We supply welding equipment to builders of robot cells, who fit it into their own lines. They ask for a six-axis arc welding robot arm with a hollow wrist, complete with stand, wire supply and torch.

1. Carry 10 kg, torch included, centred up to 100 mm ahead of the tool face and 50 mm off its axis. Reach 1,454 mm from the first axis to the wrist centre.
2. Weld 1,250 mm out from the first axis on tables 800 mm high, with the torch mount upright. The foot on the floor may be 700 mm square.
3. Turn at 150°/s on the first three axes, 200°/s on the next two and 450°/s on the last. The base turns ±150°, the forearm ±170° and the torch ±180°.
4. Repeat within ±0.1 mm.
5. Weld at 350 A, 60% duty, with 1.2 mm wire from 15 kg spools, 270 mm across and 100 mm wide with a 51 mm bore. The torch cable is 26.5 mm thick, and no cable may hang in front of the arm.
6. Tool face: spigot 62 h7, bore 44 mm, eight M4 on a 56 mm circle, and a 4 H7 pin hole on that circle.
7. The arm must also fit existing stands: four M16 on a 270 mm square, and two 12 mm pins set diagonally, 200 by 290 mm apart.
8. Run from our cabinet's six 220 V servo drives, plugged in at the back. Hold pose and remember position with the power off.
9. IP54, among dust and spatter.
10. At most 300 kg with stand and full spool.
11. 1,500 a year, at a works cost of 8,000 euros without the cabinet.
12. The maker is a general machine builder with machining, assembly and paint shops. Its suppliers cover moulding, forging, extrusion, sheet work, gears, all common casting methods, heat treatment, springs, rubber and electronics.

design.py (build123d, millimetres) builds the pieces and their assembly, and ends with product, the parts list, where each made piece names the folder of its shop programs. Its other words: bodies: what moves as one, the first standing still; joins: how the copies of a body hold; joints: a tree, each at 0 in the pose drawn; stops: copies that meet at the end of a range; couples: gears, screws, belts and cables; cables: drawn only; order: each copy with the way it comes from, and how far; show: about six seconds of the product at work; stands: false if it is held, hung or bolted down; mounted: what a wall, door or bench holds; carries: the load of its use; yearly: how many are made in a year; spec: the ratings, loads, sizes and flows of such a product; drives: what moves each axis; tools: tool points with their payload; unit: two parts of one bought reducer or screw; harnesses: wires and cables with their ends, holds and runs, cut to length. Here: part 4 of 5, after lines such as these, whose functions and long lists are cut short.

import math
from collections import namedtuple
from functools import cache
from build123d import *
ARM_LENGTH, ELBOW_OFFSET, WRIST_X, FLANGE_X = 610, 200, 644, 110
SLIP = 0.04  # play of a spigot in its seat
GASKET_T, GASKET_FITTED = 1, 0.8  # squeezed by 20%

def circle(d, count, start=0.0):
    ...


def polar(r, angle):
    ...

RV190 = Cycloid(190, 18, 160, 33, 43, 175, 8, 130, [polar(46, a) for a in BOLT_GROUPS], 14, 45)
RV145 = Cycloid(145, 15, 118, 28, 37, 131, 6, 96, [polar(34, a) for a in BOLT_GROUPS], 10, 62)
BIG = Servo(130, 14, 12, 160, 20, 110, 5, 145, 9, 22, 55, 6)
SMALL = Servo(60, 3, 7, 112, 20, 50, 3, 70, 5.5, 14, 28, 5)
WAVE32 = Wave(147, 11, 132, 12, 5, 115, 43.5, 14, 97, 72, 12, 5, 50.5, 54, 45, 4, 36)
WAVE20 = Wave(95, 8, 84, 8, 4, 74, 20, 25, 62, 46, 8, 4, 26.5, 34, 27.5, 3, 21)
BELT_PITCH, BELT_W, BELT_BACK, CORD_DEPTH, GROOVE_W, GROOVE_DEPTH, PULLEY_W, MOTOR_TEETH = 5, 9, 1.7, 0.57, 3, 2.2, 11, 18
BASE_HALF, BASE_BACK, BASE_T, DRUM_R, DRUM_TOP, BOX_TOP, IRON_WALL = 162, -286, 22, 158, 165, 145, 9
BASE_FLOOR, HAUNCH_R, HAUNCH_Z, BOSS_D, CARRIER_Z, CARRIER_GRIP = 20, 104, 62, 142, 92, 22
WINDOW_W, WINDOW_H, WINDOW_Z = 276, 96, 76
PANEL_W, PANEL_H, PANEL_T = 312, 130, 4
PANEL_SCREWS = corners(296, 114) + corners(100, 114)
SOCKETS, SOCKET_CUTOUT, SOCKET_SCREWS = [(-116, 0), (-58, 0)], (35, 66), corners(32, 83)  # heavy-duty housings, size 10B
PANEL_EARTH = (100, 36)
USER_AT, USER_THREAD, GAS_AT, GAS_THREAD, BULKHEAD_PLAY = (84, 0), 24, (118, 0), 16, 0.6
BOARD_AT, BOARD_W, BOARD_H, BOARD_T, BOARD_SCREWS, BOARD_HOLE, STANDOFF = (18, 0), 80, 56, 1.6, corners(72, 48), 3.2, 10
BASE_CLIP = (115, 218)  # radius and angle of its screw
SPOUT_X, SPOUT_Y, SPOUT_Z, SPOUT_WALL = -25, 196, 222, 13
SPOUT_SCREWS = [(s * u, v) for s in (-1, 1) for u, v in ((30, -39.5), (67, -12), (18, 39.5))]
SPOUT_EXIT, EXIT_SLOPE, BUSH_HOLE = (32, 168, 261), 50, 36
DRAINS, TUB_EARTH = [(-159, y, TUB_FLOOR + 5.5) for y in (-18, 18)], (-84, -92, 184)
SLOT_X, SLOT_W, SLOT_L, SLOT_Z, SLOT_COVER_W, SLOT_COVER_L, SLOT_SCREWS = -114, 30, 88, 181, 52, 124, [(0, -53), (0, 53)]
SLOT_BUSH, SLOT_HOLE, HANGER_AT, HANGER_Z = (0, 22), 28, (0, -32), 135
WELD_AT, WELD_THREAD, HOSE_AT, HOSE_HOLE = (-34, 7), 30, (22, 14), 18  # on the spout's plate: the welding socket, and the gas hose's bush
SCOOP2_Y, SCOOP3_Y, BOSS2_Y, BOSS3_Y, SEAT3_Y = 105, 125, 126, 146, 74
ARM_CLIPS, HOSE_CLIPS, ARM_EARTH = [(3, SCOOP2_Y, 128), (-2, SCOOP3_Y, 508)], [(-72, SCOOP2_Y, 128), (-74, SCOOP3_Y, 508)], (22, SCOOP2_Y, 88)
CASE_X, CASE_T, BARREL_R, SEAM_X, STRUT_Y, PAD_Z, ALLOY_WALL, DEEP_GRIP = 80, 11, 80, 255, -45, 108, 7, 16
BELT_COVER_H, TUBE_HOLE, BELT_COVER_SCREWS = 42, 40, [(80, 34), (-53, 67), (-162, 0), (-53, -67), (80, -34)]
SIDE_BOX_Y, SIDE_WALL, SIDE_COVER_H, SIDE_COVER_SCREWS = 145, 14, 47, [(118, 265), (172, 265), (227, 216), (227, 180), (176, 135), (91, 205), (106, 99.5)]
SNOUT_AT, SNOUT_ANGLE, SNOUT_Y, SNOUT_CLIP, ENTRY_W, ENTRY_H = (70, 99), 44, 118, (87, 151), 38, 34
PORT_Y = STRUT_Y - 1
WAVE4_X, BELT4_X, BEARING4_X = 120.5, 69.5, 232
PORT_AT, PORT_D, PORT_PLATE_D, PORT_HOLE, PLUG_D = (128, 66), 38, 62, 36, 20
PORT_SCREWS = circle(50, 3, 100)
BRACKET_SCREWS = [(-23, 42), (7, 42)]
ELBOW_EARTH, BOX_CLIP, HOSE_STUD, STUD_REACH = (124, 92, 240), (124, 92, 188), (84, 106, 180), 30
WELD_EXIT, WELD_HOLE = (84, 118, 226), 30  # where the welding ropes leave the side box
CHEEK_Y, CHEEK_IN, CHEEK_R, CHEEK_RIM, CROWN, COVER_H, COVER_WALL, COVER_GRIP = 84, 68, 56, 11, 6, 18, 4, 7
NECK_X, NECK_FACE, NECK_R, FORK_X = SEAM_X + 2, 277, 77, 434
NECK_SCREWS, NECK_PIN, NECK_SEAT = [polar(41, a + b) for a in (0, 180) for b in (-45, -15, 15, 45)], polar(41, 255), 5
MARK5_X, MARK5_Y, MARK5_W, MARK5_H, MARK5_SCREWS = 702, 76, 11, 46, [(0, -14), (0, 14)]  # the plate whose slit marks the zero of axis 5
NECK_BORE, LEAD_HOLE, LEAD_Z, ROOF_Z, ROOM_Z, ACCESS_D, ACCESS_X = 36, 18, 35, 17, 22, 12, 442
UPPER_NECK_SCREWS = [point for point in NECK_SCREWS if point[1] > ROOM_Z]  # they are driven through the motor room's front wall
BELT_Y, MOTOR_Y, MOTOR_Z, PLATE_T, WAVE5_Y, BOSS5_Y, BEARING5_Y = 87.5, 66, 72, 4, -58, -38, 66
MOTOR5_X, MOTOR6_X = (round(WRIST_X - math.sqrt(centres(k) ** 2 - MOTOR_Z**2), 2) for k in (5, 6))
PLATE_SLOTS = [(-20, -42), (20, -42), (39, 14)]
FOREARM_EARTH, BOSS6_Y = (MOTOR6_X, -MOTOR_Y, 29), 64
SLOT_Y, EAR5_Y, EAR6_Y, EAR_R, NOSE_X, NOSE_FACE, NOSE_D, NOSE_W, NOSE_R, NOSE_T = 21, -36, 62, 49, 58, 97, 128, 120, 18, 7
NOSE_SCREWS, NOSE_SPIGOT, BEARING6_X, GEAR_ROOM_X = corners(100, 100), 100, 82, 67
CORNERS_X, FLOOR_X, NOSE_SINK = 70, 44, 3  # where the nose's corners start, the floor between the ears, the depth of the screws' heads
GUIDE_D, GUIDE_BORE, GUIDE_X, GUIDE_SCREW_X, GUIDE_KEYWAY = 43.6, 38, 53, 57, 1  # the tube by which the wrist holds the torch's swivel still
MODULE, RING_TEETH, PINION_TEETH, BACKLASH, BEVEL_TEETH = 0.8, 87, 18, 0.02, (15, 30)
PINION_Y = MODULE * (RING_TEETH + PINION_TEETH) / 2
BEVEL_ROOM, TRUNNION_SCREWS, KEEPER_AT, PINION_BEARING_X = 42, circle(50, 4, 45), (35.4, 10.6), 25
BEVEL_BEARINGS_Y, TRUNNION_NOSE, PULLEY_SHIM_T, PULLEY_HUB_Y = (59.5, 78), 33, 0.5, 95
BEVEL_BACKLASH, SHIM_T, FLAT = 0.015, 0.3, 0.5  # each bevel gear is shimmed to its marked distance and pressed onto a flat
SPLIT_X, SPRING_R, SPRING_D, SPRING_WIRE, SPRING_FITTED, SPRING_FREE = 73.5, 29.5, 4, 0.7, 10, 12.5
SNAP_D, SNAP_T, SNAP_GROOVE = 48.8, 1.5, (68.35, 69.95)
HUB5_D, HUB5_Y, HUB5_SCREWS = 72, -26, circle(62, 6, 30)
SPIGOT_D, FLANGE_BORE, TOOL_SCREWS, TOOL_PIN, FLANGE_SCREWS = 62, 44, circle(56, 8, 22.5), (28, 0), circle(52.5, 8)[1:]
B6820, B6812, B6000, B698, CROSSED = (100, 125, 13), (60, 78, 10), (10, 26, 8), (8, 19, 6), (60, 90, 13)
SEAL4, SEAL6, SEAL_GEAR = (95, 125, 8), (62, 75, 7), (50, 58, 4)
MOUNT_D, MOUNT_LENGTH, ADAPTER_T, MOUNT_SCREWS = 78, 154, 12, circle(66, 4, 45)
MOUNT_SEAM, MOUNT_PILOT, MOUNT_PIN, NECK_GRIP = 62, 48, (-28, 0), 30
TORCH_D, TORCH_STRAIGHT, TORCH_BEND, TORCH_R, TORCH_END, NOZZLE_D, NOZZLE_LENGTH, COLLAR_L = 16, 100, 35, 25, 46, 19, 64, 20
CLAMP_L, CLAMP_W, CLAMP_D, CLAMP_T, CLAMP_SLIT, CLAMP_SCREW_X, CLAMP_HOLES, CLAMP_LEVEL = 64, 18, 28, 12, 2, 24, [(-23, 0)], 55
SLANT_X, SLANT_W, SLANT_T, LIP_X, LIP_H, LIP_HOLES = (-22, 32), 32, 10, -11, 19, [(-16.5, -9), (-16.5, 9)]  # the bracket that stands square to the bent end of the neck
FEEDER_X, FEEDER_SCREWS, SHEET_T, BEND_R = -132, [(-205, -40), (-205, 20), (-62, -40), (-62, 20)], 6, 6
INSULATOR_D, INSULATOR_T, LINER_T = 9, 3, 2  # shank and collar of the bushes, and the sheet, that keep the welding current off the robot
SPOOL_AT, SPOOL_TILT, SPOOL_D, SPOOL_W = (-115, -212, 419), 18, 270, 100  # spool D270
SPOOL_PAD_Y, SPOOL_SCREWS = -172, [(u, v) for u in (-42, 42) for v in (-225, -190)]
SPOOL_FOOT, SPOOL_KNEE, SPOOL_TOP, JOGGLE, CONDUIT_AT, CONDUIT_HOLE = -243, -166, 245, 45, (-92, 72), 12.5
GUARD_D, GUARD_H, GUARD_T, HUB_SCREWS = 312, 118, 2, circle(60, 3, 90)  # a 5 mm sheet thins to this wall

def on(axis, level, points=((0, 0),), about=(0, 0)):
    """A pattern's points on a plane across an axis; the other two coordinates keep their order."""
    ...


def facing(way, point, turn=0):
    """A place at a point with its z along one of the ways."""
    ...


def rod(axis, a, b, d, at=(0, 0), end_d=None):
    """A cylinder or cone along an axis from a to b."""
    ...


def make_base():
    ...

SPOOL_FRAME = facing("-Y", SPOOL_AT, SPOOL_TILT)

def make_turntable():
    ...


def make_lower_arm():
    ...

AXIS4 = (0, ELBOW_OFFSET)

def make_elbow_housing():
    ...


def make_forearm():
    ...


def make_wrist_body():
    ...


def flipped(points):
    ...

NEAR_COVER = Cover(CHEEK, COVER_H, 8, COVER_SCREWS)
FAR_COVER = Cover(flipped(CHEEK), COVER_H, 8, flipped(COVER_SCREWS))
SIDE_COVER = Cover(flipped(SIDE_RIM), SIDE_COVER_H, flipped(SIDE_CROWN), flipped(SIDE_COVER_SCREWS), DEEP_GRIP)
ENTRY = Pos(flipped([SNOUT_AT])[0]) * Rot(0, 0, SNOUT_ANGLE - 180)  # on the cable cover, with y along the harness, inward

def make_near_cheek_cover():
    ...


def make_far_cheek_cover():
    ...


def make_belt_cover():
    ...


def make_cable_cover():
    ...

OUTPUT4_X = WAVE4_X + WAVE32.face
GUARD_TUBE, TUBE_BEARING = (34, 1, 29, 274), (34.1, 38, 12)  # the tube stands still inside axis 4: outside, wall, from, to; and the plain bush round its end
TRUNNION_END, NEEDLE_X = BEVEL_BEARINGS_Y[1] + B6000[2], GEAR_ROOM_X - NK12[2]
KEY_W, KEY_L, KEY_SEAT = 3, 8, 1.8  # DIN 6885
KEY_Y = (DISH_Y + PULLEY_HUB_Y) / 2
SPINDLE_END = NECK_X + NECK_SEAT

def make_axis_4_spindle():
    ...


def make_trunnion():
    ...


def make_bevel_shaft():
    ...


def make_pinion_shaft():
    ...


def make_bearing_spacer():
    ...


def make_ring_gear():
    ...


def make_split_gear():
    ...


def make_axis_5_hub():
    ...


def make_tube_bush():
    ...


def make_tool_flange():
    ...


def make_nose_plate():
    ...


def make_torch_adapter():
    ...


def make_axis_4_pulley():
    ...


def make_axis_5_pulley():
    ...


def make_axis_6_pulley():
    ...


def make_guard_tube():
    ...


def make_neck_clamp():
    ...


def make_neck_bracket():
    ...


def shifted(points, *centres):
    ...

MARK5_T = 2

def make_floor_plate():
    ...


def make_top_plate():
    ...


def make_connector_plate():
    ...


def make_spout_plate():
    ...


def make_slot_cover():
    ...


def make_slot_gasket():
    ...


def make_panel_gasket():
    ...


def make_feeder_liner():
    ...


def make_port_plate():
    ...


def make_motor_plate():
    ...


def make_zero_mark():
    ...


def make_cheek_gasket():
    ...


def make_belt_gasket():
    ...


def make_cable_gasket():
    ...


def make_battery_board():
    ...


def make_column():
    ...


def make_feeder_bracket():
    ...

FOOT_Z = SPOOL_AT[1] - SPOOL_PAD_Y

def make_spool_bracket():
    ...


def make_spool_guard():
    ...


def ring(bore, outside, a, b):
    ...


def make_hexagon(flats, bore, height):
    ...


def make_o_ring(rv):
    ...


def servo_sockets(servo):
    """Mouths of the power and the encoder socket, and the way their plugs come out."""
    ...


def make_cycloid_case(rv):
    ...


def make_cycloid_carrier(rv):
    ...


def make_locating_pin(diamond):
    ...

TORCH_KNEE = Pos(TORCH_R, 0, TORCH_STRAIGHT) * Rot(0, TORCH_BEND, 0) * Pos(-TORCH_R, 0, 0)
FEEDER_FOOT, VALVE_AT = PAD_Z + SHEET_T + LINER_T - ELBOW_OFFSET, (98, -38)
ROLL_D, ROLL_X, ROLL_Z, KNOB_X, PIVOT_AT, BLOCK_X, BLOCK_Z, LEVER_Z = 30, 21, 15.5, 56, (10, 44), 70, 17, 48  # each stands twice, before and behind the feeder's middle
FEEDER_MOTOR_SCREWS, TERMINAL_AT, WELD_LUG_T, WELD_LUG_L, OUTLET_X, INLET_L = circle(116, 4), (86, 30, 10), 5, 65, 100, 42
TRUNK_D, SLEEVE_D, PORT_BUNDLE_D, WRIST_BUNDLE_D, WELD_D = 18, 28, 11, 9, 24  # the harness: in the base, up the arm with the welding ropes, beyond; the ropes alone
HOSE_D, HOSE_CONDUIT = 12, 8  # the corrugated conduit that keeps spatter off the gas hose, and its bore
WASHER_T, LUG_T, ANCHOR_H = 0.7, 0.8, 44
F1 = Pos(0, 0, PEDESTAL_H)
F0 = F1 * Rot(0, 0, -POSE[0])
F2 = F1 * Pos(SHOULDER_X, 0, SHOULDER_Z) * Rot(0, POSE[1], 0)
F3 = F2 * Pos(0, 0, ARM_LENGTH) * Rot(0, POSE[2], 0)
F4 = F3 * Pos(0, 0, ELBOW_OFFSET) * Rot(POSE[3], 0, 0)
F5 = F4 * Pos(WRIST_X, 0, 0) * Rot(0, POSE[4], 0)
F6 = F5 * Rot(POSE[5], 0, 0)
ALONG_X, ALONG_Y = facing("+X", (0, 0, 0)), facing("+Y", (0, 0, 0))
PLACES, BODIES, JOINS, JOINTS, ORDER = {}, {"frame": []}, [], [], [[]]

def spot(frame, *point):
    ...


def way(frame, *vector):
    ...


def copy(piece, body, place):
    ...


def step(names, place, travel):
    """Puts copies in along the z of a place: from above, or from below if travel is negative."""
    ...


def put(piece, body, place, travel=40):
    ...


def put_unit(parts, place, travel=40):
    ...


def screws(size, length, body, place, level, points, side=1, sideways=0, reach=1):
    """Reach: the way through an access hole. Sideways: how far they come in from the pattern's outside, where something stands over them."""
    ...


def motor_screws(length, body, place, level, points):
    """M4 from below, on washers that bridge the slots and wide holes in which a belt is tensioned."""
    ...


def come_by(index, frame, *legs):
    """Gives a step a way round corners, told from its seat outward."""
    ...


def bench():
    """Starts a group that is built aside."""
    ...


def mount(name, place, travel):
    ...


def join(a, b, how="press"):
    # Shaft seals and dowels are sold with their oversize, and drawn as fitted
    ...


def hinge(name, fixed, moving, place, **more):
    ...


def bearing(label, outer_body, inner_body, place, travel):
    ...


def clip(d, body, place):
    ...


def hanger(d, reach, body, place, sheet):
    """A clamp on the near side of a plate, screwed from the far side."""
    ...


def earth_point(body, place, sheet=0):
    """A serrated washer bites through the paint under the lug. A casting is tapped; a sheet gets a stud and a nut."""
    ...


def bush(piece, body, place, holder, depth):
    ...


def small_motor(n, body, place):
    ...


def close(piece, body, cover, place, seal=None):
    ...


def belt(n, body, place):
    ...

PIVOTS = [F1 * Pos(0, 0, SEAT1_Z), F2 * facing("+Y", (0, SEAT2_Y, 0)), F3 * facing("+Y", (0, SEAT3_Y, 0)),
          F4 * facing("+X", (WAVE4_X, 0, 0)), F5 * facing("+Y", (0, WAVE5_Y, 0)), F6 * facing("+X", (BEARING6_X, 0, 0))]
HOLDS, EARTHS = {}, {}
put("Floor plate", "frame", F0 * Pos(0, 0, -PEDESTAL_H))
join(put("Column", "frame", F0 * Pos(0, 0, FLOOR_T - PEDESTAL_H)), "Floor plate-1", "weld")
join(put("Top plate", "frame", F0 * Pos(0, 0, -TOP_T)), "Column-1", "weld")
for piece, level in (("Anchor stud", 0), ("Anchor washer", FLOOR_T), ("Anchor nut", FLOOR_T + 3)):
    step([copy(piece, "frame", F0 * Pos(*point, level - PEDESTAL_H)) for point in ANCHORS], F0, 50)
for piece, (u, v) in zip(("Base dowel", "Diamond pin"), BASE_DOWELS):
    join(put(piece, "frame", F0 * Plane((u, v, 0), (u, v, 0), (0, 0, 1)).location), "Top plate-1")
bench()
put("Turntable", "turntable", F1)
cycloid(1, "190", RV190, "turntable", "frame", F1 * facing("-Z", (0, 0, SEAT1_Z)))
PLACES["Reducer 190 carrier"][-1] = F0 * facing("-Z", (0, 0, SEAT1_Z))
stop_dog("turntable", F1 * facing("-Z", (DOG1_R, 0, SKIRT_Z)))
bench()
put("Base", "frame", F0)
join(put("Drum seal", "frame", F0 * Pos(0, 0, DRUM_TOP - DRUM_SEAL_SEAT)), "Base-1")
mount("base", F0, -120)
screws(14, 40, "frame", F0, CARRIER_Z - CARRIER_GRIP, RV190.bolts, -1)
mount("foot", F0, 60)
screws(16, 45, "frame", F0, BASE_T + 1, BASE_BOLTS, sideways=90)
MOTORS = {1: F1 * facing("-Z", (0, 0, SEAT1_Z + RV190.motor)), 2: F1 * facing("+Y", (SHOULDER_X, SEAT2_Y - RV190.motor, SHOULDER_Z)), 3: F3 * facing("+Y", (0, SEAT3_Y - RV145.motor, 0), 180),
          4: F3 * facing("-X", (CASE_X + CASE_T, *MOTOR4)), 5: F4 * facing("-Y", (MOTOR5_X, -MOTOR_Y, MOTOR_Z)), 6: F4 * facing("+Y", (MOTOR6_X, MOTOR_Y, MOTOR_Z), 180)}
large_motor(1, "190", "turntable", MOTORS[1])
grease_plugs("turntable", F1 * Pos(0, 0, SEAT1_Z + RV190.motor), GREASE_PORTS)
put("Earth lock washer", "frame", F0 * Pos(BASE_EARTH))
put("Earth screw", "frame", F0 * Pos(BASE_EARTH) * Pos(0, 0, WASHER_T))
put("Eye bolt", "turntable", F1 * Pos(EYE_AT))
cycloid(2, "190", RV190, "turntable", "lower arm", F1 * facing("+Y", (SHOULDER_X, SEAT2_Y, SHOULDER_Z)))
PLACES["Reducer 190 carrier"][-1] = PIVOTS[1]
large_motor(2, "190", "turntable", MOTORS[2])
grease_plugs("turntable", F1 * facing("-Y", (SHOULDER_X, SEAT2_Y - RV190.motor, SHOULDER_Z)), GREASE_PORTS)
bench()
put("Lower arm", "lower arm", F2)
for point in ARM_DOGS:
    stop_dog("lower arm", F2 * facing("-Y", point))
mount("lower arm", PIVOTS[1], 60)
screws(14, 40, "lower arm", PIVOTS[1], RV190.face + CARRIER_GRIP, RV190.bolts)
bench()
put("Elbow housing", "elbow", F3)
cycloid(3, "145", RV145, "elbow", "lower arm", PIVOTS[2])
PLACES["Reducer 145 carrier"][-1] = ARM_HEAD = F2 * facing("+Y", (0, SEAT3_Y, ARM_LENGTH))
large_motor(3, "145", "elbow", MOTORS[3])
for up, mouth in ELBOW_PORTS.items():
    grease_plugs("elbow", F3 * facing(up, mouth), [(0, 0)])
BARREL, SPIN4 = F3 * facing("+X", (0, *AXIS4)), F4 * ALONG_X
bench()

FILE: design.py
put_unit({"Wave 32 housing": "elbow", "Wave 32 output": "forearm", "Wave 32 input": "input 4"}, BARREL * Pos(0, 0, WAVE4_X))
bench()
put("Axis 4 spindle", "forearm", SPIN4)
join(put("Tube bearing", "forearm", SPIN4 * Pos(0, 0, SPINDLE_END - TUBE_BEARING[2])), "Axis 4 spindle-1")
mount("spindle", SPIN4, 40)
screws(5, 20, "forearm", SPIN4, OUTPUT4_X + 12, circle(WAVE32.out_pcd, WAVE32.out_count), reach=120)
put("Axis 4 pulley", "input 4", BARREL * Pos(0, 0, BELT4_X), -20)
screws(4, 10, "input 4", BARREL, BELT4_X - PULLEY_W / 2, circle(WAVE32.end_pcd, 6), -1)
mount("axis 4 gearing", BARREL, -200)
screws(5, 20, "elbow", BARREL, WAVE4_X - WAVE32.thick, circle(WAVE32.pcd, WAVE32.count), -1)
hinge("input 4", "elbow", "input 4", BARREL * Pos(0, 0, WAVE4_X - 20))
join(bearing("Spindle", "elbow", "forearm", BARREL * Pos(0, 0, BEARING4_X), 40)[1], "Axis 4 spindle-1")
join(put("Spindle seal", "elbow", BARREL * Pos(0, 0, SEAM_X - SEAL4[2] - 0.5)), "Elbow housing-1")
bench()
small_motor(4, "elbow", MOTORS[4])
mount("motor 4", MOTORS[4], -40)
motor_screws(16, "elbow", MOTORS[4], -SMALL.flange, circle(SMALL.pcd, 4, 45))
belt(4, "elbow", BARREL * Pos(0, 0, BELT4_X) * Rot(0, 0, 180))  # the motor shifts 0.75 each way on its screws
BELT_FACE = F3 * facing("-X", (CASE_X - GASKET_FITTED, *AXIS4))
put("Belt gasket", "elbow", BELT_FACE * Pos(0, 0, -GASKET_FITTED))
bench()
put("Belt cover", "elbow", BELT_FACE)
join(put("Tube bush", "elbow", BARREL, -12), "Belt cover-1")
join(put("Guard tube", "elbow", BARREL, 60), "Tube bush-1")
mount("belt cover", BELT_FACE, 220)
screws(4, DEEP_GRIP + 9, "elbow", BELT_FACE, DEEP_GRIP, BELT_COVER_SCREWS)
PORT = F3 * facing("-Y", on("Y", PORT_Y, [PORT_AT])[0])
put("Port plate", "elbow", PORT, 10)
screws(4, 10, "elbow", PORT, PANEL_T, PORT_SCREWS)
join(put("Hole plug", "elbow", F3 * facing("+Y", on("Y", SEAT3_Y - 12, [PORT_AT])[0]), 15), "Elbow housing-1")
mount("elbow", PIVOTS[2], -60)
screws(10, 40, "lower arm", ARM_HEAD, RV145.face + CARRIER_GRIP, RV145.bolts)
WRIST_HOLDS = {"spindle": bush("Spindle bush", "forearm", SPIN4 * Pos(0, LEAD_Z, SPINDLE_END), "Axis 4 spindle-1", 6) | {"after": "Lock nut-1"}}
join(put("Neck dowel", "forearm", SPIN4 * Pos(*NECK_PIN, SPINDLE_END - 8.5)), "Axis 4 spindle-1")
step([copy("Forearm", "forearm", F4)], SPIN4, 40)
screws(6, 30, "forearm", SPIN4, NECK_FACE, NECK_SCREWS)
for point in UPPER_NECK_SCREWS:
    join(put("Access plug", "forearm", SPIN4 * Pos(*point, ACCESS_X), 20), "Forearm-1")
MARK5 = F4 * facing("+X", (MARK5_X, MARK5_Y, 0))
put("Zero mark", "forearm", MARK5)
step([copy("Keeper screw", "forearm", MARK5 * Pos(*point, MARK5_T)) for point in MARK5_SCREWS], MARK5, 10)

# Wrist with the gears of axis 6
NOSE, TOOL, PINION = F5 * ALONG_X, F6 * ALONG_X, F5 * facing("+X", (0, PINION_Y, 0))
bench()
put("Wrist body", "wrist", F5)
join(put("Gear seal", "wrist", NOSE * facing("-Z", (0, 0, GEAR_ROOM_X)), -40), "Wrist body-1")
ORDER[-1].append({"put": [copy("Bevel wheel", "pinion shaft", PINION)], "path": [[12 * v for v in way(F5, -1, 0, 0)], [50 * v for v in way(F5, 0, 1, 0)]]})
put("Wheel shim", "pinion shaft", PINION * Pos(0, 0, PINION_BEARING_X - SHIM_T), 80)
_, rear = bearing("Pinion", "wrist", "pinion shaft", PINION * Pos(0, 0, PINION_BEARING_X), 80)
put("Bearing spacer", "wrist", PINION, 80)
put_unit({"Needle bearing ring": "wrist", "Needle bearing needles": "pinion shaft"}, PINION * Pos(0, 0, NEEDLE_X))
put("Keeper screw", "wrist", NOSE * Pos(*KEEPER_AT, GEAR_ROOM_X), 10)
join(put("Pinion shaft", "pinion shaft", PINION, 100), "Bevel wheel-1")
join(rear, "Pinion shaft-1")
hinge("pinion shaft", "wrist", "pinion shaft", PINION * Pos(0, 0, 46))
bench()
put("Nose plate", "wrist", NOSE)
for part, holder in zip(bearing("Flange", "wrist", "flange", NOSE * Pos(0, 0, BEARING6_X), -30), ("Nose plate-1", "Tool flange-1")):
    join(part, holder)
FACE = TOOL * Pos(0, 0, FLANGE_X)
bench()
put("Tool flange", "flange", TOOL)
join(put("Tool dowel", "flange", FACE * Pos(*TOOL_PIN, -5.5)), "Tool flange-1")
mount("tool flange", TOOL, 40)
GEAR, TAKE_UP = TOOL * Rot(0, 0, 180), math.degrees(2 * BACKLASH / MODULE / RING_TEETH)
bench()
join(put("Ring gear", "flange", GEAR * Rot(0, 0, -TAKE_UP)), "Flange bearing inner-1")
step([copy("Gear spring", "flange", GEAR * Rot(0, 0, 90 * k) * facing("+Y", (SPRING_R, 0, SPLIT_X))) for k in range(4)], GEAR, -15)
put("Split gear", "flange", GEAR * Rot(0, 0, TAKE_UP), -15)
join(put("Snap ring", "flange", GEAR * Pos(0, 0, SNAP_GROOVE[1]), -10), "Ring gear-1", "snap")
mount("ring gear", GEAR, -30)
screws(3, 25, "flange", TOOL, FLANGE_X - 3.5, FLANGE_SCREWS)
join(put("Flange seal", "wrist", NOSE * Pos(0, 0, NOSE_FACE)), "Nose plate-1")
mount("nose", NOSE, 50)
screws(4, 12, "wrist", NOSE, NOSE_FACE + NOSE_T - 1 - NOSE_SINK, NOSE_SCREWS)
mount("wrist", NOSE, 130)

# Axis 5 from the near cheek
UNIT5, BEVEL = F4 * facing("+Y", (WRIST_X, WAVE5_Y, 0)), F5 * ALONG_Y
bench()
put_unit({"Wave 20 housing": "forearm", "Wave 20 output": "wrist", "Wave 20 input": "input 5"}, UNIT5)
PLACES["Wave 20 output"][-1] = PIVOTS[4]
put("Axis 5 hub", "wrist", BEVEL)
screws(4, 10, "wrist", BEVEL, HUB5_Y - 4.2, circle(WAVE20.out_pcd, WAVE20.out_count))
mount("axis 5 gearing", UNIT5, -70)
screws(4, 16, "forearm", UNIT5, -WAVE20.thick, circle(WAVE20.pcd, WAVE20.count), -1)
screws(4, 10, "wrist", BEVEL, -SLOT_Y, HUB5_SCREWS, reach=110)
put("Axis 5 pulley", "input 5", UNIT5 * Pos(0, 0, -BELT_Y - WAVE5_Y), -20)
screws(3, 12, "input 5", UNIT5, -BELT_Y - WAVE5_Y - PULLEY_W / 2, circle(WAVE20.end_pcd, 6), -1)
hinge("input 5", "forearm", "input 5", UNIT5 * Pos(0, 0, -10))


def bevel_bearing(level, travel):
    for part, holder in zip(bearing("Bevel", "wrist", "bevel shaft", BEVEL * Pos(0, 0, level), travel), ("Trunnion-1", "Bevel shaft-1")):
        join(part, holder)


# Trunnion and bevel shaft from the far cheek
bench()
put("Trunnion", "wrist", BEVEL)
join(bearing("Trunnion", "forearm", "wrist", BEVEL * Pos(0, 0, BEARING5_Y), -30)[1], "Trunnion-1")
bevel_bearing(BEVEL_BEARINGS_Y[1], 20)
bench()
put("Bevel shaft", "bevel shaft", BEVEL)
put("Key", "bevel shaft", BEVEL * facing("+X", (B6000[0] / 2 - KEY_SEAT, 0, KEY_Y)), 10)
put("Axis 6 pulley", "bevel shaft", BEVEL * Pos(0, 0, BELT_Y), -45)
put("Pulley shim", "bevel shaft", BEVEL * Pos(0, 0, TRUNNION_END), -40)
mount("bevel shaft", BEVEL, 40)
bevel_bearing(BEVEL_BEARINGS_Y[0], -20)
put("Pinion shim", "bevel shaft", BEVEL * Pos(0, 0, BEVEL_BEARINGS_Y[0] - SHIM_T), -20)
join(put("Bevel pinion", "bevel shaft", BEVEL * Pos(0, 0, PINION_Y) * Rot(0, 0, 180), -20), "Bevel shaft-1")
mount("trunnion", BEVEL, 50)
screws(4, 25, "wrist", BEVEL, 77.5, TRUNNION_SCREWS)
hinge("bevel shaft", "wrist", "bevel shaft", BEVEL * Pos(0, 0, 73))

# Wrist motors and belts
for n, side, x in ((5, -1, MOTOR5_X), (6, 1, MOTOR6_X)):
    plate = F4 * Plane((x, side * MOTOR_Y, MOTOR_Z), (-side, 0, 0), (0, side, 0)).location
    bench()
    small_motor(n, "forearm", MOTORS[n])
    put("Motor plate", "forearm", plate)
    motor_screws(12, "forearm", MOTORS[n], -SMALL.flange, circle(SMALL.pcd, 4, 45))
    mount(f"motor {n}", MOTORS[n], 140)
    motor_screws(12, "forearm", plate * facing("-Z", (0, 0, PLATE_T)), 0, flipped(PLATE_SLOTS))
    belt(n, "forearm", F4 * Plane((WRIST_X, side * BELT_Y, 0), (x - WRIST_X, 0, MOTOR_Z), (0, 1, 0)).location)

# Wire feeder
FEEDER = F3 * Pos(FEEDER_X, *AXIS4)
VALVE = FEEDER * Pos(*VALVE_AT, FEEDER_FOOT + 10) * Rot(0, 0, 150)
put("Feeder bracket", "elbow", F3, 15)
screws(10, 25, "elbow", F3, PAD_Z + SHEET_T, BRACKET_SCREWS)
step([copy("Insulating bush", "elbow", F3 * facing("-Z", point)) for point in on("Z", PAD_Z, FEEDER_SCREWS)], F3, -10)
put("Feeder liner", "elbow", F3 * Pos(0, 0, PAD_Z + SHEET_T), 15)
ROLLS = [(piece, f"{piece.lower()} {k}", FEEDER * facing("+Y", (x, 0, z))) for piece, z in (("Feed roll", -ROLL_Z), ("Pressure roll", ROLL_Z)) for k, x in enumerate((-ROLL_X, ROLL_X), 1)]
PANCAKE = FEEDER * facing("-Y", (0, -74, 0))
TORCH_SOCKET, TERMINAL = FEEDER * facing("+X", (OUTLET_X, 0, 0)), FEEDER * Pos(TERMINAL_AT) * Rot(0, 0, -40)
bench()
step([copy("Feeder frame", "elbow", FEEDER), *(copy("Pressure arm", "elbow", FEEDER * Rot(0, 0, turn)) for turn in (180, 0)), *(copy(*roll) for roll in ROLLS)], FEEDER, 60)
step([copy("Outlet block", "elbow", FEEDER)], TORCH_SOCKET, 20)
put("Inlet fitting", "elbow", FEEDER * facing("-X", (-BLOCK_X, 0, 0)), 20)
put("Feeder motor", "elbow", PANCAKE)
screws(4, 12, "elbow", PANCAKE, 5, FEEDER_MOTOR_SCREWS)
put("Torch connector", "elbow", TORCH_SOCKET)
put("Gas valve", "elbow", VALVE, 20)
step([copy("Pressure knob", "elbow", FEEDER * Pos(x, 0, BLOCK_Z)) for x in (-KNOB_X, KNOB_X)], FEEDER, 50)
mount("feeder", FEEDER, 140)
screws(6, 30, "elbow", F3, ELBOW_OFFSET + FEEDER_FOOT + 10, FEEDER_SCREWS)
step([copy("Lock nut", "elbow", F3 * facing("-Z", point)) for point in on("Z", PAD_Z - INSULATOR_T, FEEDER_SCREWS)], F3, -10)
for _, body, place in ROLLS:
    hinge(body, "elbow", body, place)
OUTLET = FEEDER * facing("-X", (-BLOCK_X - INLET_L, 0, 0))

# The harness is threaded through the open window, slot and holes; its split bushes and clips are then closed round it
HOLDS["base floor"] = clip(TRUNK_D, "frame", F0 * Rot(0, 0, BASE_CLIP[1]) * Pos(BASE_CLIP[0], 0, BASE_FLOOR) * Rot(0, 0, 10))  # its screw is driven through the slot

come_by(-2, F0, (0, 0, 25), (-35, 40, 0), (-220, 0, 0))

# Connector plate with the encoders' battery
PANEL = F0 * facing("-X", (BASE_BACK - GASKET_FITTED, 0, WINDOW_Z))
BOARD = PANEL * facing("-Z", (*BOARD_AT, -STANDOFF))
put("Panel gasket", "frame", PANEL * Pos(0, 0, -GASKET_FITTED))
bench()
put("Connector plate", "frame", PANEL)
for piece, point in zip(("Power insert", "Contact insert"), SOCKETS):
    put(piece, "frame", PANEL * Pos(*point, PANEL_T))
    put("Socket housing", "frame", PANEL * Pos(*point, PANEL_T))
EARTHS["plate earth"] = earth_point("frame", PANEL * facing("-Z", (*PANEL_EARTH, 0), 90), PANEL_T)
screws(4, 8, "frame", PANEL, PANEL_T + 4, shifted(SOCKET_SCREWS, *SOCKETS))
for piece, nut, point in (("Feeder socket", "Socket nut", USER_AT), ("Gas union", "Union nut", GAS_AT)):
    put(piece, "frame", PANEL * Pos(*point, PANEL_T))
    put(nut, "frame", PANEL * facing("-Z", (*point, 0)))
step([copy("Standoff", "frame", PANEL * Pos(*point, -STANDOFF)) for point in shifted(BOARD_SCREWS, BOARD_AT)], PANEL, -10)
screws(3, 8, "frame", PANEL, PANEL_T, shifted(BOARD_SCREWS, BOARD_AT))
put("Battery board", "frame", BOARD, 10)
screws(3, 6, "frame", BOARD, BOARD_T, BOARD_SCREWS)
mount("connector plate", PANEL, 60)

# Holds and earth points of the harness, from the turntable up
SLOT = F1 * Pos(SLOT_X, 0, SLOT_Z + GASKET_FITTED)
put("Slot gasket", "turntable", SLOT * Pos(0, 0, -GASKET_FITTED), 10)
bench()
put("Slot cover", "turntable", SLOT)
HOLDS["hanger"] = hanger(TRUNK_D, SLOT_Z + GASKET_FITTED - HANGER_Z, "turntable", SLOT * facing("-Z", (*HANGER_AT, 0)), PANEL_T)
mount("slot cover", SLOT, 62)
come_by(-1, F1, (0, 0, 62), (18, -10, 0), (0, 0, 200))
screws(5, 12, "turntable", SLOT, PANEL_T, SLOT_SCREWS)
HOLDS["slot"] = bush("Slot bush", "turntable", SLOT * Pos(*SLOT_BUSH, PANEL_T), "Slot cover-1", 2)
HOLDS["spout"] = bush("Spout bush", "turntable", F1 * facing("+X+Z", SPOUT_EXIT), "Turntable-1", 4)
HOLDS["arm foot"], HOLDS["arm head"] = (clip(SLEEVE_D, "lower arm", F2 * facing("+Y", point, 180)) for point in ARM_CLIPS)
HOLDS["snout"] = clip(SLEEVE_D, "elbow", F3 * facing("+Y", on("Y", SIDE_BOX_Y, [SNOUT_CLIP])[0], SNOUT_ANGLE))
HOLDS["port"] = bush("Port bush", "elbow", PORT * Pos(0, 0, PANEL_T), "Port plate-1", 2)
HOLDS["rope exit"] = bush("Rope bush", "elbow", F3 * facing("-X", WELD_EXIT), "Elbow housing-1", 5)
HOLDS["hose foot"], HOLDS["hose head"] = (clip(HOSE_D, "lower arm", F2 * facing("+Y", point)) for point in HOSE_CLIPS)
STUD = F3 * facing("-X", HOSE_STUD, -90)
HOLDS["hose stud"] = {"by": put("Stud clamp", "elbow", STUD, 12), "after": "Stud clamp-1", "at": spot(STUD, 0, 0, STUD_REACH), "along": way(STUD, 0, 1, 0)}
WRIST_HOLDS["box clip"] = clip(WRIST_BUNDLE_D, "elbow", F3 * facing("+Y", BOX_CLIP, -55))
EARTHS["tub earth"] = earth_point("turntable", F1 * Pos(TUB_EARTH) * Rot(0, 0, 20))
EARTHS["arm earth"] = earth_point("lower arm", F2 * facing("+Y", ARM_EARTH, 180))
EARTHS["elbow earth"] = earth_point("elbow", F3 * facing("+Y", ELBOW_EARTH, -90))
WRIST_EARTH = earth_point("forearm", F4 * facing("-Y", FOREARM_EARTH))

# Covers, and the two ends of the welding ropes
SPOUT_FACE, BOX_FACE = F1 * facing("+Y", (SPOUT_X, SPOUT_Y, SPOUT_Z)), F3 * facing("+Y", (0, SIDE_BOX_Y, 0))
WELD_SOCKET = SPOUT_FACE * Pos(*WELD_AT, PANEL_T)
bench()
put("Spout plate", "turntable", SPOUT_FACE)
put("Welding socket", "turntable", WELD_SOCKET)
put("Welding socket nut", "turntable", SPOUT_FACE * facing("-Z", (*WELD_AT, 0)))
mount("spout plate", SPOUT_FACE, 40)
screws(5, 12, "turntable", SPOUT_FACE, PANEL_T, flipped(SPOUT_SCREWS))
HOLDS["hose plate"] = bush("Hose bush", "turntable", SPOUT_FACE * Pos(*HOSE_AT, PANEL_T), "Spout plate-1", 2)
screws(5, 12, "frame", PANEL, PANEL_T, PANEL_SCREWS)
put("Cable gasket", "elbow", BOX_FACE)
join(put("Entry grommet", "elbow", BOX_FACE * Pos(0, 0, GASKET_FITTED) * ENTRY), "Cable cover-1")
close("Cable cover", "elbow", SIDE_COVER, BOX_FACE * Pos(0, 0, GASKET_FITTED))
put("Cable lug", "elbow", TERMINAL, 10)
put("Terminal washer", "elbow", TERMINAL * Pos(0, 0, WELD_LUG_T), 10)
TERMINAL_SCREW = screws(10, 25, "elbow", TERMINAL, WELD_LUG_T + 2, [(0, 0)])[0]
close("Near cheek cover", "forearm", NEAR_COVER, F4 * facing("-Y", (0, -CHEEK_Y, 0)), "Cheek gasket")
close("Far cheek cover", "forearm", FAR_COVER, F4 * facing("+Y", (0, CHEEK_Y, 0)), "Cheek gasket")

# Torch
NECK = FACE * Pos(0, 0, ADAPTER_T + MOUNT_LENGTH) * Rot(0, 0, -90)
MOUNT = FACE * Pos(0, 0, ADAPTER_T)
bench()
put("Torch adapter", "flange", FACE)
join(put("Tool dowel", "flange", MOUNT * Pos(*MOUNT_PIN, -5.5)), "Torch adapter-1")
mount("torch adapter", FACE, 40)
screws(4, 12, "flange", FACE, ADAPTER_T - 6, TOOL_SCREWS)
put_unit({"Collision mount": "flange", "Mount liner": "flange", "Swivel socket": "flange", "Swivel spindle": "wrist", "Swivel guide": "wrist"}, MOUNT, 90)
put("Set screw", "wrist", F5 * Pos(GUIDE_SCREW_X, 0, GUIDE_D / 2 - GUIDE_KEYWAY + 5))
screws(4, 16, "flange", MOUNT, 5, MOUNT_SCREWS, reach=MOUNT_SEAM)
put("Mount head", "flange", MOUNT, 80)
put("Lock ring", "flange", MOUNT * Pos(0, 0, 58), 100)
put("Torch plug", "elbow", TORCH_SOCKET, 330)
screws(6, 10, "elbow", TORCH_SOCKET * facing("+X", (0, 0, 19)), 18 - SLIP / 2, [(0, 0)])
TORCH_HOLDS = {"tube end": bush("Torch bush", "elbow", BARREL * Pos(0, 0, GUARD_TUBE[3] + 2), "Guard tube-1", 7),
               "collar": {"by": "Swivel spindle-1", "at": spot(MOUNT, 0, 0, -36), "along": way(MOUNT, 0, 0, 1)}}
bench()
join(put("Torch neck", "flange", NECK), "Mount head-1", "clamp")  # by the mount's own collet nut, drawn as one with it
for piece, place, travel, width, thickness, length in (("Neck clamp", NECK * Pos(0, 0, CLAMP_LEVEL) * Rot(0, 0, 20), -110, CLAMP_W, CLAMP_T, 16),
                                                       ("Neck bracket", NECK * TORCH_KNEE * facing("-Z", (0, 0, SLANT_T)), -120, SLANT_W, SLANT_T, 25)):
    join(put(piece, "flange", place, travel), "Torch neck-1", "clamp")
    screws(4, length, "flange", place * facing("+Y", (CLAMP_SCREW_X, 0, thickness / 2)), width / 2, [(0, 0)])
for piece in ("Nozzle holder", "Gas nozzle"):
    put(piece, "flange", NECK * TORCH_KNEE * Pos(0, 0, TORCH_END), 90)
mount("torch neck", NECK, 40)

# Spool
REEL = F1 * SPOOL_FRAME
GUARD = REEL * Pos(0, 0, 0.1)  # allows for the formed floor's tolerance
INLET = REEL * facing("+Y", (CONDUIT_AT[0], SPOOL_TOP, CONDUIT_AT[1]))
bench()
put("Spool bracket", "turntable", REEL)
put("Spool guard", "turntable", GUARD, 130)
put_unit({"Spool spindle": "turntable", "Spool hub": "spool"}, GUARD * Pos(0, 0, GUARD_T), 130)
screws(8, 16, "turntable", REEL, -SHEET_T, HUB_SCREWS, -1)
put("Conduit inlet", "turntable", INLET)
put("Conduit nut", "turntable", INLET * facing("-Z", (0, 0, -SHEET_T)), 16)
mount("spool holder", REEL, 40)
screws(8, 22, "turntable", REEL, FOOT_Z + SHEET_T, SPOOL_SCREWS)
put_unit({"Spool": "spool", "Welding wire": "spool"}, GUARD * Pos(0, 0, GUARD_T + 17), 130)
put("Hub nut", "spool", GUARD * Pos(0, 0, GUARD_T + 17 + SPOOL_W))
hinge("spool", "turntable", "spool", REEL * Pos(0, 0, 60), holds_by=["Spool spindle-1", "Spool hub-1"])



# All rails come from the control cabinet and the welding source, which stand apart. The cabinet's stop circuit cuts drives and brakes.
# Rail                              Source                     Way                                           Load
# 3 x 220 V, 8 A (24 A peak) each   servo drives 1 to 3        power socket's 40 A contacts, AWG16           motors 1 to 3
# 3 x 220 V, 1.6 A (5 A peak) each  servo drives 4 to 6        power socket's 10 A contacts, AWG22           motors 4 to 6
# Protective earth                  cabinet                    the socket's first-make contact, AWG14        every link and motor
# 24 V, 0.8 or 0.3 A each           the drives' brake outputs  signal socket, AWG22                          brakes 1 to 6
# 5 V 0.6 A, six data pairs, screen the drives' encoder ports  signal socket, board, screened pairs          encoders 1 to 6
# 3.6 V                             cell on the board          the same screened pairs                       the encoders' turn counters
# 24 V 3.5 A, and 24 V 0.3 A        welding source             feeder socket, AWG20 and AWG24                feeder motor, gas valve
# 24 V                              stop circuit's input       feeder socket, AWG24, torch cable             switch in the collision mount
# Welding, 350 A at 60% (271 A rms) welding source             spout's socket, 9 x 10 mm2, feeder, swivel    contact tip
WELD_AMPS, ROPES = 271, 9
SIGNAL_NETS = ["+5V", "0V"] * 2 + [f"SD{axis}{side}" for axis in MOTORS for side in "+-"] + ["SCREEN"] * 2
USER_LINES = [("feeder motor", "FEED", "AWG20", 3.5), ("gas valve", "VALVE", "AWG24", 0.3), ("collision switch", "STOP", "AWG24", 0.02)]


def encoder_nets(axis):
    return ["+5V", "0V", f"SD{axis}+", f"SD{axis}-", "VBAT", "0V", "SCREEN"]


def end(piece, by, frame, at, out, **more):
    return {"on": piece, "by": by, "at": spot(frame, *at), "out": way(frame, *out), **more}


def fork(body, frame, at, along):
    return {"body": body, "at": spot(frame, *at), "along": way(frame, *along)}


def led(frame, *points):
    return [spot(frame, *point) for point in points]


def sleeved(*via, cover="sleeve"):
    return {"via": via, "cover": cover}


def motor_ends(axes):
    """Power and encoder plugs are sealed, and differ in size or coding. Those in the forearm are angled."""
    ends = {}
    for axis in axes:
        servo, size, plugs = (BIG, "Large", ("M23 6", "M17 7")) if axis < 4 else (SMALL, "Small", ("M12 power 6", "M12 8"))
        mouths, out = servo_sockets(servo)
        for name, plug, mouth in zip(("motor", "encoder"), plugs, mouths):
            ends[f"{name} {axis}"] = end(f"{size} motor-{(axis - 1) % 3 + 1}", plug, MOTORS[axis], mouth, out, **({"exit": way(F4, 0, 0, -1), "keyed": "numbered sleeves"} if axis > 4 else {}))
    return ends


def wrist_plugs(side, **more):
    """The forearm's harness parts from the arm's under the cable cover."""
    return {name: {"on": "Elbow housing-1", "by": plug, "at": spot(F3, *at, 205), "out": way(F3, 0, 0, side), "row": way(F3, 0, 1, 0), **more}
            for name, plug, at in (("wrist power", "Mini-Fit 2x7", (214.5, 108)), ("wrist signal", "Micro-Fit 2x7", (215.5, 134.5)))}


def phases(axis, a, first, b, second=1):
    size, amps = ("AWG16", 8) if axis < 4 else ("AWG22", 1.6)
    return [[f"M{axis}_{net}", f"{a}.{first + k}", f"{b}.{second + k}", f"{size} PTFE flex {colour}", amps] for k, (net, colour) in enumerate(zip("UVW", ("black", "brown", "grey")))]


def brake(axis, a, first, b, second=5):
    return [[f"M{axis}_BRAKE{side}", f"{a}.{first + k}", f"{b}.{second + k}", f"AWG22 PTFE flex {colour}", 0.8 if axis < 4 else 0.3] for k, (side, colour) in enumerate(zip("+-", ("red", "blue")))]


def earths(size, start, *ends):
    return [["PE", start, pin, f"{size} PTFE flex green-yellow", 0] for pin in ends]


def rope(a, b, colour):
    """The welding current is shared by fine ropes, which bend and twist as one thick cable can't."""
    return ["WELD", a, b, f"10 mm2 silicone flex {colour}", round(WELD_AMPS / ROPES, 1)]


def encoder_cable(axis, a, first, b, second=1):
    """Three twisted pairs; the screen's drain wire takes the seventh pin."""
    colours = ("red", "black", "blue", "white", "orange", "brown", "grey")
    return {"kind": "3x2x0.14 screened twisted-pair robot cable", "d": 4, "from": a, "to": b,
            "cores": [[net, str(first + k), str(second + k), colour, 0.1] for k, (net, colour) in enumerate(zip(encoder_nets(axis), colours))]}


ENDS = {
    **EARTHS, **motor_ends((1, 2, 3, 4)), **wrist_plugs(-1),
    "power": end("Socket housing-1", "heavy-duty 23", PANEL, (*SOCKETS[0], PANEL_T - 10), (0, 0, -1), drawn="Power insert-1", amps=40),  # 22 and 23 are the frame's two earth terminals
    "signal": end("Socket housing-2", "heavy-duty 42", PANEL, (*SOCKETS[1], PANEL_T - 10), (0, 0, -1), drawn="Contact insert-1", amps=10),
    **{f"J{k}": {"board": "Battery board-1", "ref": f"J{k}", "keyed": "numbered sleeves"} for k in range(1, 8)},
    "feeder socket": end("Feeder socket-1", "solder", PANEL, (*USER_AT, PANEL_T - 20), (0, 0, -1), pins={str(k): spot(PANEL, *point, PANEL_T - 20) for k, point in enumerate(shifted(circle(12, 6), USER_AT), 1)}),
    "gas union": end("Gas union-1", "fitting", PANEL, (*GAS_AT, PANEL_T - 20), (0, 0, -1)),
    "tub splice": {"by": "splice", **fork("turntable", F1, (-126, -50, 215), (0, -1, 0))},
    "elbow splice": {"by": "splice", **fork("elbow", F3, (178, 125, 222), (0, 0, 1))},
    "valve inlet": end("Gas valve-1", "fitting", VALVE, (0, -11, 12), (0, -1, 0)),
    "gas valve": end("Gas valve-1", "screw", VALVE, (-10, 25, 10.5), (-1, 0, 0), row=way(VALVE, 0, 1, 0), pitch=3),
    "feeder motor": end("Feeder motor-1", "screw", FEEDER, (-43, -105, 43), (-1, 0, 1), row=way(F3, 0, 1, 0), pitch=3),
    "collision switch": end("Torch plug-1", "M8 3", FEEDER, (139, -14, 0), (0, -1, 0), after="Torch plug-1"),
    "welding socket": end("Welding socket-1", "screw", WELD_SOCKET, (0, 0, -20), (0, 0, -1), amps=500, mm2=95),
    "terminal": end(TERMINAL_SCREW, "ring M10", TERMINAL, (0, WELD_LUG_L, 9), (0, 1, 0), row=way(TERMINAL, 0, 0, 1), drawn="Cable lug-1", after="Cable lug-1", mm2=95, fitted_in_place=True),
}
WIRES = [[net + side, f"feeder socket.{1 + 2 * k + n}", f"{load}.{n + 1}", f"{size} PTFE flex black", amps] for k, (load, net, size, amps) in enumerate(USER_LINES) for n, side in enumerate("+-")]
WIRES += earths("AWG14", "power.22", "plate earth.1") + earths("AWG14", "tub splice.1", "power.23", "elbow splice.1")
WIRES += earths("AWG16", "tub splice.1", "tub earth.1", "arm earth.1", "motor 1.4", "motor 2.4") + earths("AWG16", "elbow splice.1", "elbow earth.1", "motor 3.4")
WIRES += earths("AWG22", "elbow splice.1", "motor 4.4", "wrist power.4", "wrist power.11") + earths("AWG18", "elbow splice.1", "wrist power.7")
WIRES += [rope("welding socket.1", "terminal.1", "grey")] * ROPES
WRIST_WIRES, WRIST_LEADS = earths("AWG18", "wrist power.7", "forearm earth.1"), []
LEADS = [{"kind": "PU hose 6x4 black", "d": 6, "from": "gas union", "to": "valve inlet"}]
for pins in ((1, 2, *range(5, 11), 17), (3, 4, *range(11, 17), 18)):  # two tails take the pairs and their screens from the board to the socket
    LEADS.append({"kind": "4x2x0.14 screened twisted-pair cable", "d": 4.4, "from": "signal", "to": "J7",
                  "cores": [[SIGNAL_NETS[pin - 1], str(pin), str(pin), colour, 0.3 if pin < 5 else 0.02] for pin, colour in zip(pins, ("red", "black", "blue", "white", "orange", "brown", "green", "yellow", "grey"))]})
for axis in MOTORS:
    first = 7 * ((axis - 1) % 3) + (1 if axis < 4 else 4)  # each module feeds a large and a small motor
    power, signal, pin = (f"motor {axis}", f"encoder {axis}", 1) if axis < 5 else ("wrist power", "wrist signal", 7 * (axis - 5) + 1)
    WIRES += phases(axis, "power", first, power, pin) + brake(axis, "signal", 29 + 2 * axis, power, pin + 4)
    LEADS.append(encoder_cable(axis, f"J{axis}", 1, signal, pin))
    if axis > 4:
        WRIST_WIRES += phases(axis, power, pin, f"motor {axis}") + earths("AWG22", f"{power}.{pin + 3}", f"motor {axis}.4") + brake(axis, power, pin + 4, f"motor {axis}")
        WRIST_LEADS.append(encoder_cable(axis, signal, pin, f"encoder {axis}"))

HOLDS |= {
    "box": fork("frame", F0, (-175, -35, 48), (10, -4, -1)), "tub": fork("turntable", F1, (-112, 26, 222), (1, 2, 8)), "tub motors": fork("turntable", F1, (-118, -35, 262), (1, -4, 0)),
    "ropes in": fork("turntable", F1, (-16, 140, 222), (8, 6, 3)), "ropes out": fork("elbow", F3, (128, 157, 160), (7, -2, 7)),
    "side box": fork("elbow", F3, (160, 135, 172), (5, -6, 1)), "outside": fork("elbow", F3, (132, -95, 70), (1, -5, 1)), "feeder": fork("elbow", F3, (25, -112, 126), (-4, 1, 1)),
}
WRIST_HOLDS |= {"plugs": fork("elbow", F3, (128, 150, 222), (5, 3, 2)), "forearm": fork("forearm", F4, (325, 0, 32), (1, 0, 0))}
# Axis 1 is crossed by a sleeved U that rolls between the base's floor and a hanger under the turntable.
LOOP = [(134, 245, 32), (132, 275, 32), (128, 305, 32), (124, 330, 32), (124, 350, 47), (128, 358, 83), (132, 350, 120), (135, 330, 135), (135, 300, 135), (134, 270, 135), (130, 245, 135)]  # radius, angle, height
RUNS = [  # free lengths in mm; those at the connector plate let it be drawn off for service
    ["power", 185, "box"], ["signal", 160, "box"], ["signal", 135, *led(F0, (-235, -20, 105)), "J7"],
    ["feeder socket", 195, *led(F0, (-225, 30, 85)), "box"], ["gas union", 225, *led(F0, (-215, 60, 90)), "box"], ["plate earth", 230, "box"],
    *([f"J{axis}", length, "box"] for axis, length in zip(MOTORS, (150, 155, 170, 170, 175, 185))),
    ["box", 93, "base floor"],
    sleeved("base floor", 625, *led(F0, *((*polar(r, a), z) for r, a, z in LOOP)), "hanger", 83, "slot", 39, "tub", 80, "tub motors"),
    ["tub", 85, "tub splice", 65, "tub earth"],
    *(sleeved("tub motors", length, f"{name} 1") for name, length in (("motor", 70), ("encoder", 90))),
    *(sleeved("tub motors", 355, *led(F1, (-70, -100, 235), (10, y, 250), (45, y, 345)), f"{name} 2") for name, y in (("motor", -108), ("encoder", -122))),
    sleeved("tub", 180, *led(F1, (-92, 72, 248), (-55, 108, 225)), "ropes in", 68, "spout"),
    sleeved("welding socket", 110, *led(F1, (-55, 135, 212)), "ropes in"),
    ["tub", 250, *led(F1, (-92, 66, 245), (-40, 105, 205), (-5, 155, 205)), "hose plate"],
    sleeved("hose plate", 540, *led(F1, (5, 240, 260), (80, 195, 430)), "hose foot", 390, *led(F2, (-58, 130, 190), (-62, 146, 270), (-62, 149, 380), (-58, 140, 460)),
            "hose head", 395, *led(F3, (-55, 170, -10), (0, 185, 100), (45, 155, 165)), "hose stud", cover=f"conduit {HOSE_CONDUIT}"),
    ["hose stud", 175, *led(F3, (20, 55, 160)), "valve inlet"],
    sleeved("spout", 400, *led(F1, (100, 166, 345), (135, 160, 455)), "arm foot", 388, *led(F2, (-22, 134, 190), (-26, 146, 270), (-28, 149, 380), (-27, 143, 460)),
            "arm head", 280, *led(F2, (-16, 180, ARM_LENGTH)), "snout", cover="grey spiral"),
    ["arm foot", 125, *led(F2, (-12, 124, 165), (10, 120, 145)), "arm earth"],
    sleeved("ropes out", 135, *led(F3, (148, 142, 200), (128, 122, 225)), "rope exit", 110, "terminal"),
    sleeved("snout", 35, "ropes out", 42, "side box", 270, *led(F3, (180, 65, 168), (178, 25, 140), (160, 15, 100), (132, -5, 72)), "port", 48, "outside", 150, *led(F3, (95, -140, 112)), "feeder"),
    ["side box", 75, "wrist power"], ["side box", 68, "wrist signal"], ["side box", 60, "elbow splice", 65, "elbow earth"],
    *(sleeved("outside", length, f"{name} 3") for name, length in (("motor", 70), ("encoder", 80))),
    *(sleeved("outside", length, *led(F3, (170, y, 90), (245, y, 145)), f"{name} 4") for name, length, y in (("motor", 215, -145), ("encoder", 200, -122))),
    *(["feeder", length, name] for name, length in (("gas valve", 85), ("collision switch", 115))),
    sleeved("feeder", 385, *led(FEEDER, (40, -105, -80), (-55, -105, -70), (-90, -105, 15)), "feeder motor"),
]
WRIST_ENDS = {"forearm earth": WRIST_EARTH, **motor_ends((5, 6)), **{name: plug | {"mates": f"Arm.{name}"} for name, plug in wrist_plugs(1, fitted_in_place=True).items()}}
WRIST_RUNS = [
    ["wrist power", 120, "plugs"], ["wrist signal", 112, "plugs"],
    sleeved("plugs", 84, *led(F3, (111, 120, 214)), "box clip", 375, *led(F3, (168, 94, 180), (182, 64, 205), (165, 20, 252), (190, -15, 245)), "spindle", 72, "forearm"),
    *(["forearm", length, *led(F4, (345, 25, 34), (x, 48, 40)), f"{name} 5"] for name, length, x in (("motor", 145, 300), ("encoder", 115, 332))),
    *(["forearm", length, *led(F4, (x, -42, 36)), f"{name} 6"] for name, length, x in (("motor", 150, 400), ("encoder", 120, 366))),
    ["forearm", 125, *led(F4, (385, -35, 34), (392, -58, 50)), "forearm earth"],
]
# The torch cable is bought made up: copper ropes lie loose round the wire's liner, with two gas hoses and the collision switch's pair, in a spiral guard.
# It lies still in the guard tube and ends in the mount's swivel, so axis 6 doesn't twist it; its ropes take up the twist of axis 4 in the open fork
TORCH_PINS = circle(18, ROPES + 2)
TORCH_ENDS = {name: end(piece, by, place, (0, 0, level), (0, 0, out), pins={str(k): spot(place, *point, level) for k, point in enumerate(TORCH_PINS, 1)})
              for name, piece, by, place, level, out in (("plug", "Torch plug-1", "mould", TORCH_SOCKET, 50, 1), ("swivel", "Swivel spindle-1", "screw", MOUNT, -14, -1))}
TORCH_WIRES = [rope(f"plug.{k + 1}", f"swivel.{k + 1}", "black") for k in range(ROPES)]
TORCH_WIRES += [["STOP" + side, f"plug.{k}", f"swivel.{k}", "AWG24 PTFE flex black", 0.02] for k, side in enumerate("+-", ROPES + 1)]
TORCH_HOSES = [{"kind": kind, "d": 4, "from": "plug", "to": "swivel"} for kind in ["PU hose 4x2.5 black"] * 2 + ["PTFE liner hose 4x2 white"]]
HARNESSES = [
    {"name": "Arm", "after": "Lock nut-1", "ends": ENDS, "holds": HOLDS, "runs": RUNS, "wires": WIRES, "cables": LEADS},
    {"name": "Forearm", "after": "Lock nut-1", "ends": WRIST_ENDS, "holds": WRIST_HOLDS, "runs": WRIST_RUNS, "wires": WRIST_WIRES, "cables": WRIST_LEADS},
    {"name": "Gas", "ends": {"valve": end("Gas valve-1", "fitting", VALVE, (0, 0, 26), (0, 0, 1)), "torch": end("Torch connector-1", "fitting", FEEDER, (110, 0, 17), (0, 0, 1))},
     "runs": [["valve", 350, *led(FEEDER, (95, -38, 30), (75, -35, 115), (115, -8, 125)), "torch"]], "cables": [{"kind": "PU hose 6x4 black", "d": 6, "from": "valve", "to": "torch"}]},
    {"name": "Torch", "after": "Torch plug-1", "ends": TORCH_ENDS, "holds": TORCH_HOLDS, "wires": TORCH_WIRES, "cables": TORCH_HOSES,
     "runs": [sleeved("plug", 250, "tube end", 478, *led(F4, (440, 0, 0), (590, 0, 20)), *led(F5, (50, 0, 0)), "collar", 20, "swivel", cover="spiral")]},
]


def fed(angle):
    """The four rolls and the spool, when the feed rolls have turned so far."""
    return {body: angle if piece == "Feed roll" else -angle for piece, body, _ in ROLLS} | {"spool": -round(angle * ROLL_D / (SPOOL_D - 20))}

def copies(piece, shape):
    return [place * shape for place in PLACES[piece]]


if __name__ == "__main__":
    assembly = Compound(children=[
        *copies("Floor plate", make_floor_plate()),  # Floor plate
        *copies("Column", make_column()),  # Column
        *copies("Top plate", make_top_plate()),  # Top plate
        *copies("Turntable", make_turntable()),  # Turntable
        *copies("Base", make_base()),  # Base
        *copies("Lower arm", make_lower_arm()),  # Lower arm
        *copies("Elbow housing", make_elbow_housing()),  # Elbow housing
        *copies("Axis 4 spindle", make_axis_4_spindle()),  # Axis 4 spindle
        *copies("Axis 4 pulley", make_axis_4_pulley()),  # Axis 4 pulley
        *copies("Guard tube", make_guard_tube()),  # Guard tube
        *copies("Belt gasket", make_belt_gasket()),  # Belt gasket
        *copies("Belt cover", make_belt_cover()),  # Belt cover
        *copies("Tube bush", make_tube_bush()),  # Tube bush
        *copies("Port plate", make_port_plate()),  # Port plate
        *copies("Forearm", make_forearm()),  # Forearm
        *copies("Zero mark", make_zero_mark()),  # Zero mark
        *copies("Wrist body", make_wrist_body()),  # Wrist body
        *copies("Bearing spacer", make_bearing_spacer()),  # Bearing spacer
        *copies("Pinion shaft", make_pinion_shaft()),  # Pinion shaft
        *copies("Nose plate", make_nose_plate()),  # Nose plate
        *copies("Tool flange", make_tool_flange()),  # Tool flange
        *copies("Ring gear", make_ring_gear()),  # Ring gear
        *copies("Split gear", make_split_gear()),  # Split gear
        *copies("Axis 5 hub", make_axis_5_hub()),  # Axis 5 hub
        *copies("Axis 5 pulley", make_axis_5_pulley()),  # Axis 5 pulley
        *copies("Trunnion", make_trunnion()),  # Trunnion
        *copies("Bevel shaft", make_bevel_shaft()),  # Bevel shaft
        *copies("Axis 6 pulley", make_axis_6_pulley()),  # Axis 6 pulley
        *copies("Motor plate", make_motor_plate()),  # Motor plate
        *copies("Feeder bracket", make_feeder_bracket()),  # Feeder bracket
        *copies("Feeder liner", make_feeder_liner()),  # Feeder liner
        *copies("Panel gasket", make_panel_gasket()),  # Panel gasket
        *copies("Connector plate", make_connector_plate()),  # Connector plate
        *copies("Battery board", make_battery_board()),  # Battery board
        *copies("Slot gasket", make_slot_gasket()),  # Slot gasket
        *copies("Slot cover", make_slot_cover()),  # Slot cover
        *copies("Spout plate", make_spout_plate()),  # Spout plate
        *copies("Cable gasket", make_cable_gasket()),  # Cable gasket
        *copies("Cable cover", make_cable_cover()),  # Cable cover
        *copies("Cheek gasket", make_cheek_gasket()),  # Cheek gasket
        *copies("Near cheek cover", make_near_cheek_cover()),  # Near cheek cover
        *copies("Far cheek cover", make_far_cheek_cover()),  # Far cheek cover
        *copies("Torch adapter", make_torch_adapter()),  # Torch adapter
        *copies("Neck clamp", make_neck_clamp()),  # Neck clamp
        *copies("Neck bracket", make_neck_bracket()),  # Neck bracket
        *copies("Spool bracket", make_spool_bracket()),  # Spool bracket
        *copies("Spool guard", make_spool_guard()),  # Spool guard
        *copies("Anchor stud", rod("Z", 0, ANCHOR_H, 16)),  # Anchor stud
        *copies("Anchor washer", ring(17, 30, 0, 3)),  # Anchor washer
        *copies("Anchor nut", make_hexagon(24, 16, 14.8)),  # Anchor nut
        *copies("Base dowel", make_locating_pin(diamond=False)),  # Base dowel
        *copies("Diamond pin", make_locating_pin(diamond=True)),  # Diamond pin
        *copies("Reducer 190 case", make_cycloid_case(RV190)),  # Reducer 190 case
        *copies("Reducer 190 carrier", make_cycloid_carrier(RV190)),  # Reducer 190 carrier
        *copies("O-ring 190", make_o_ring(RV190)),  # O-ring 190
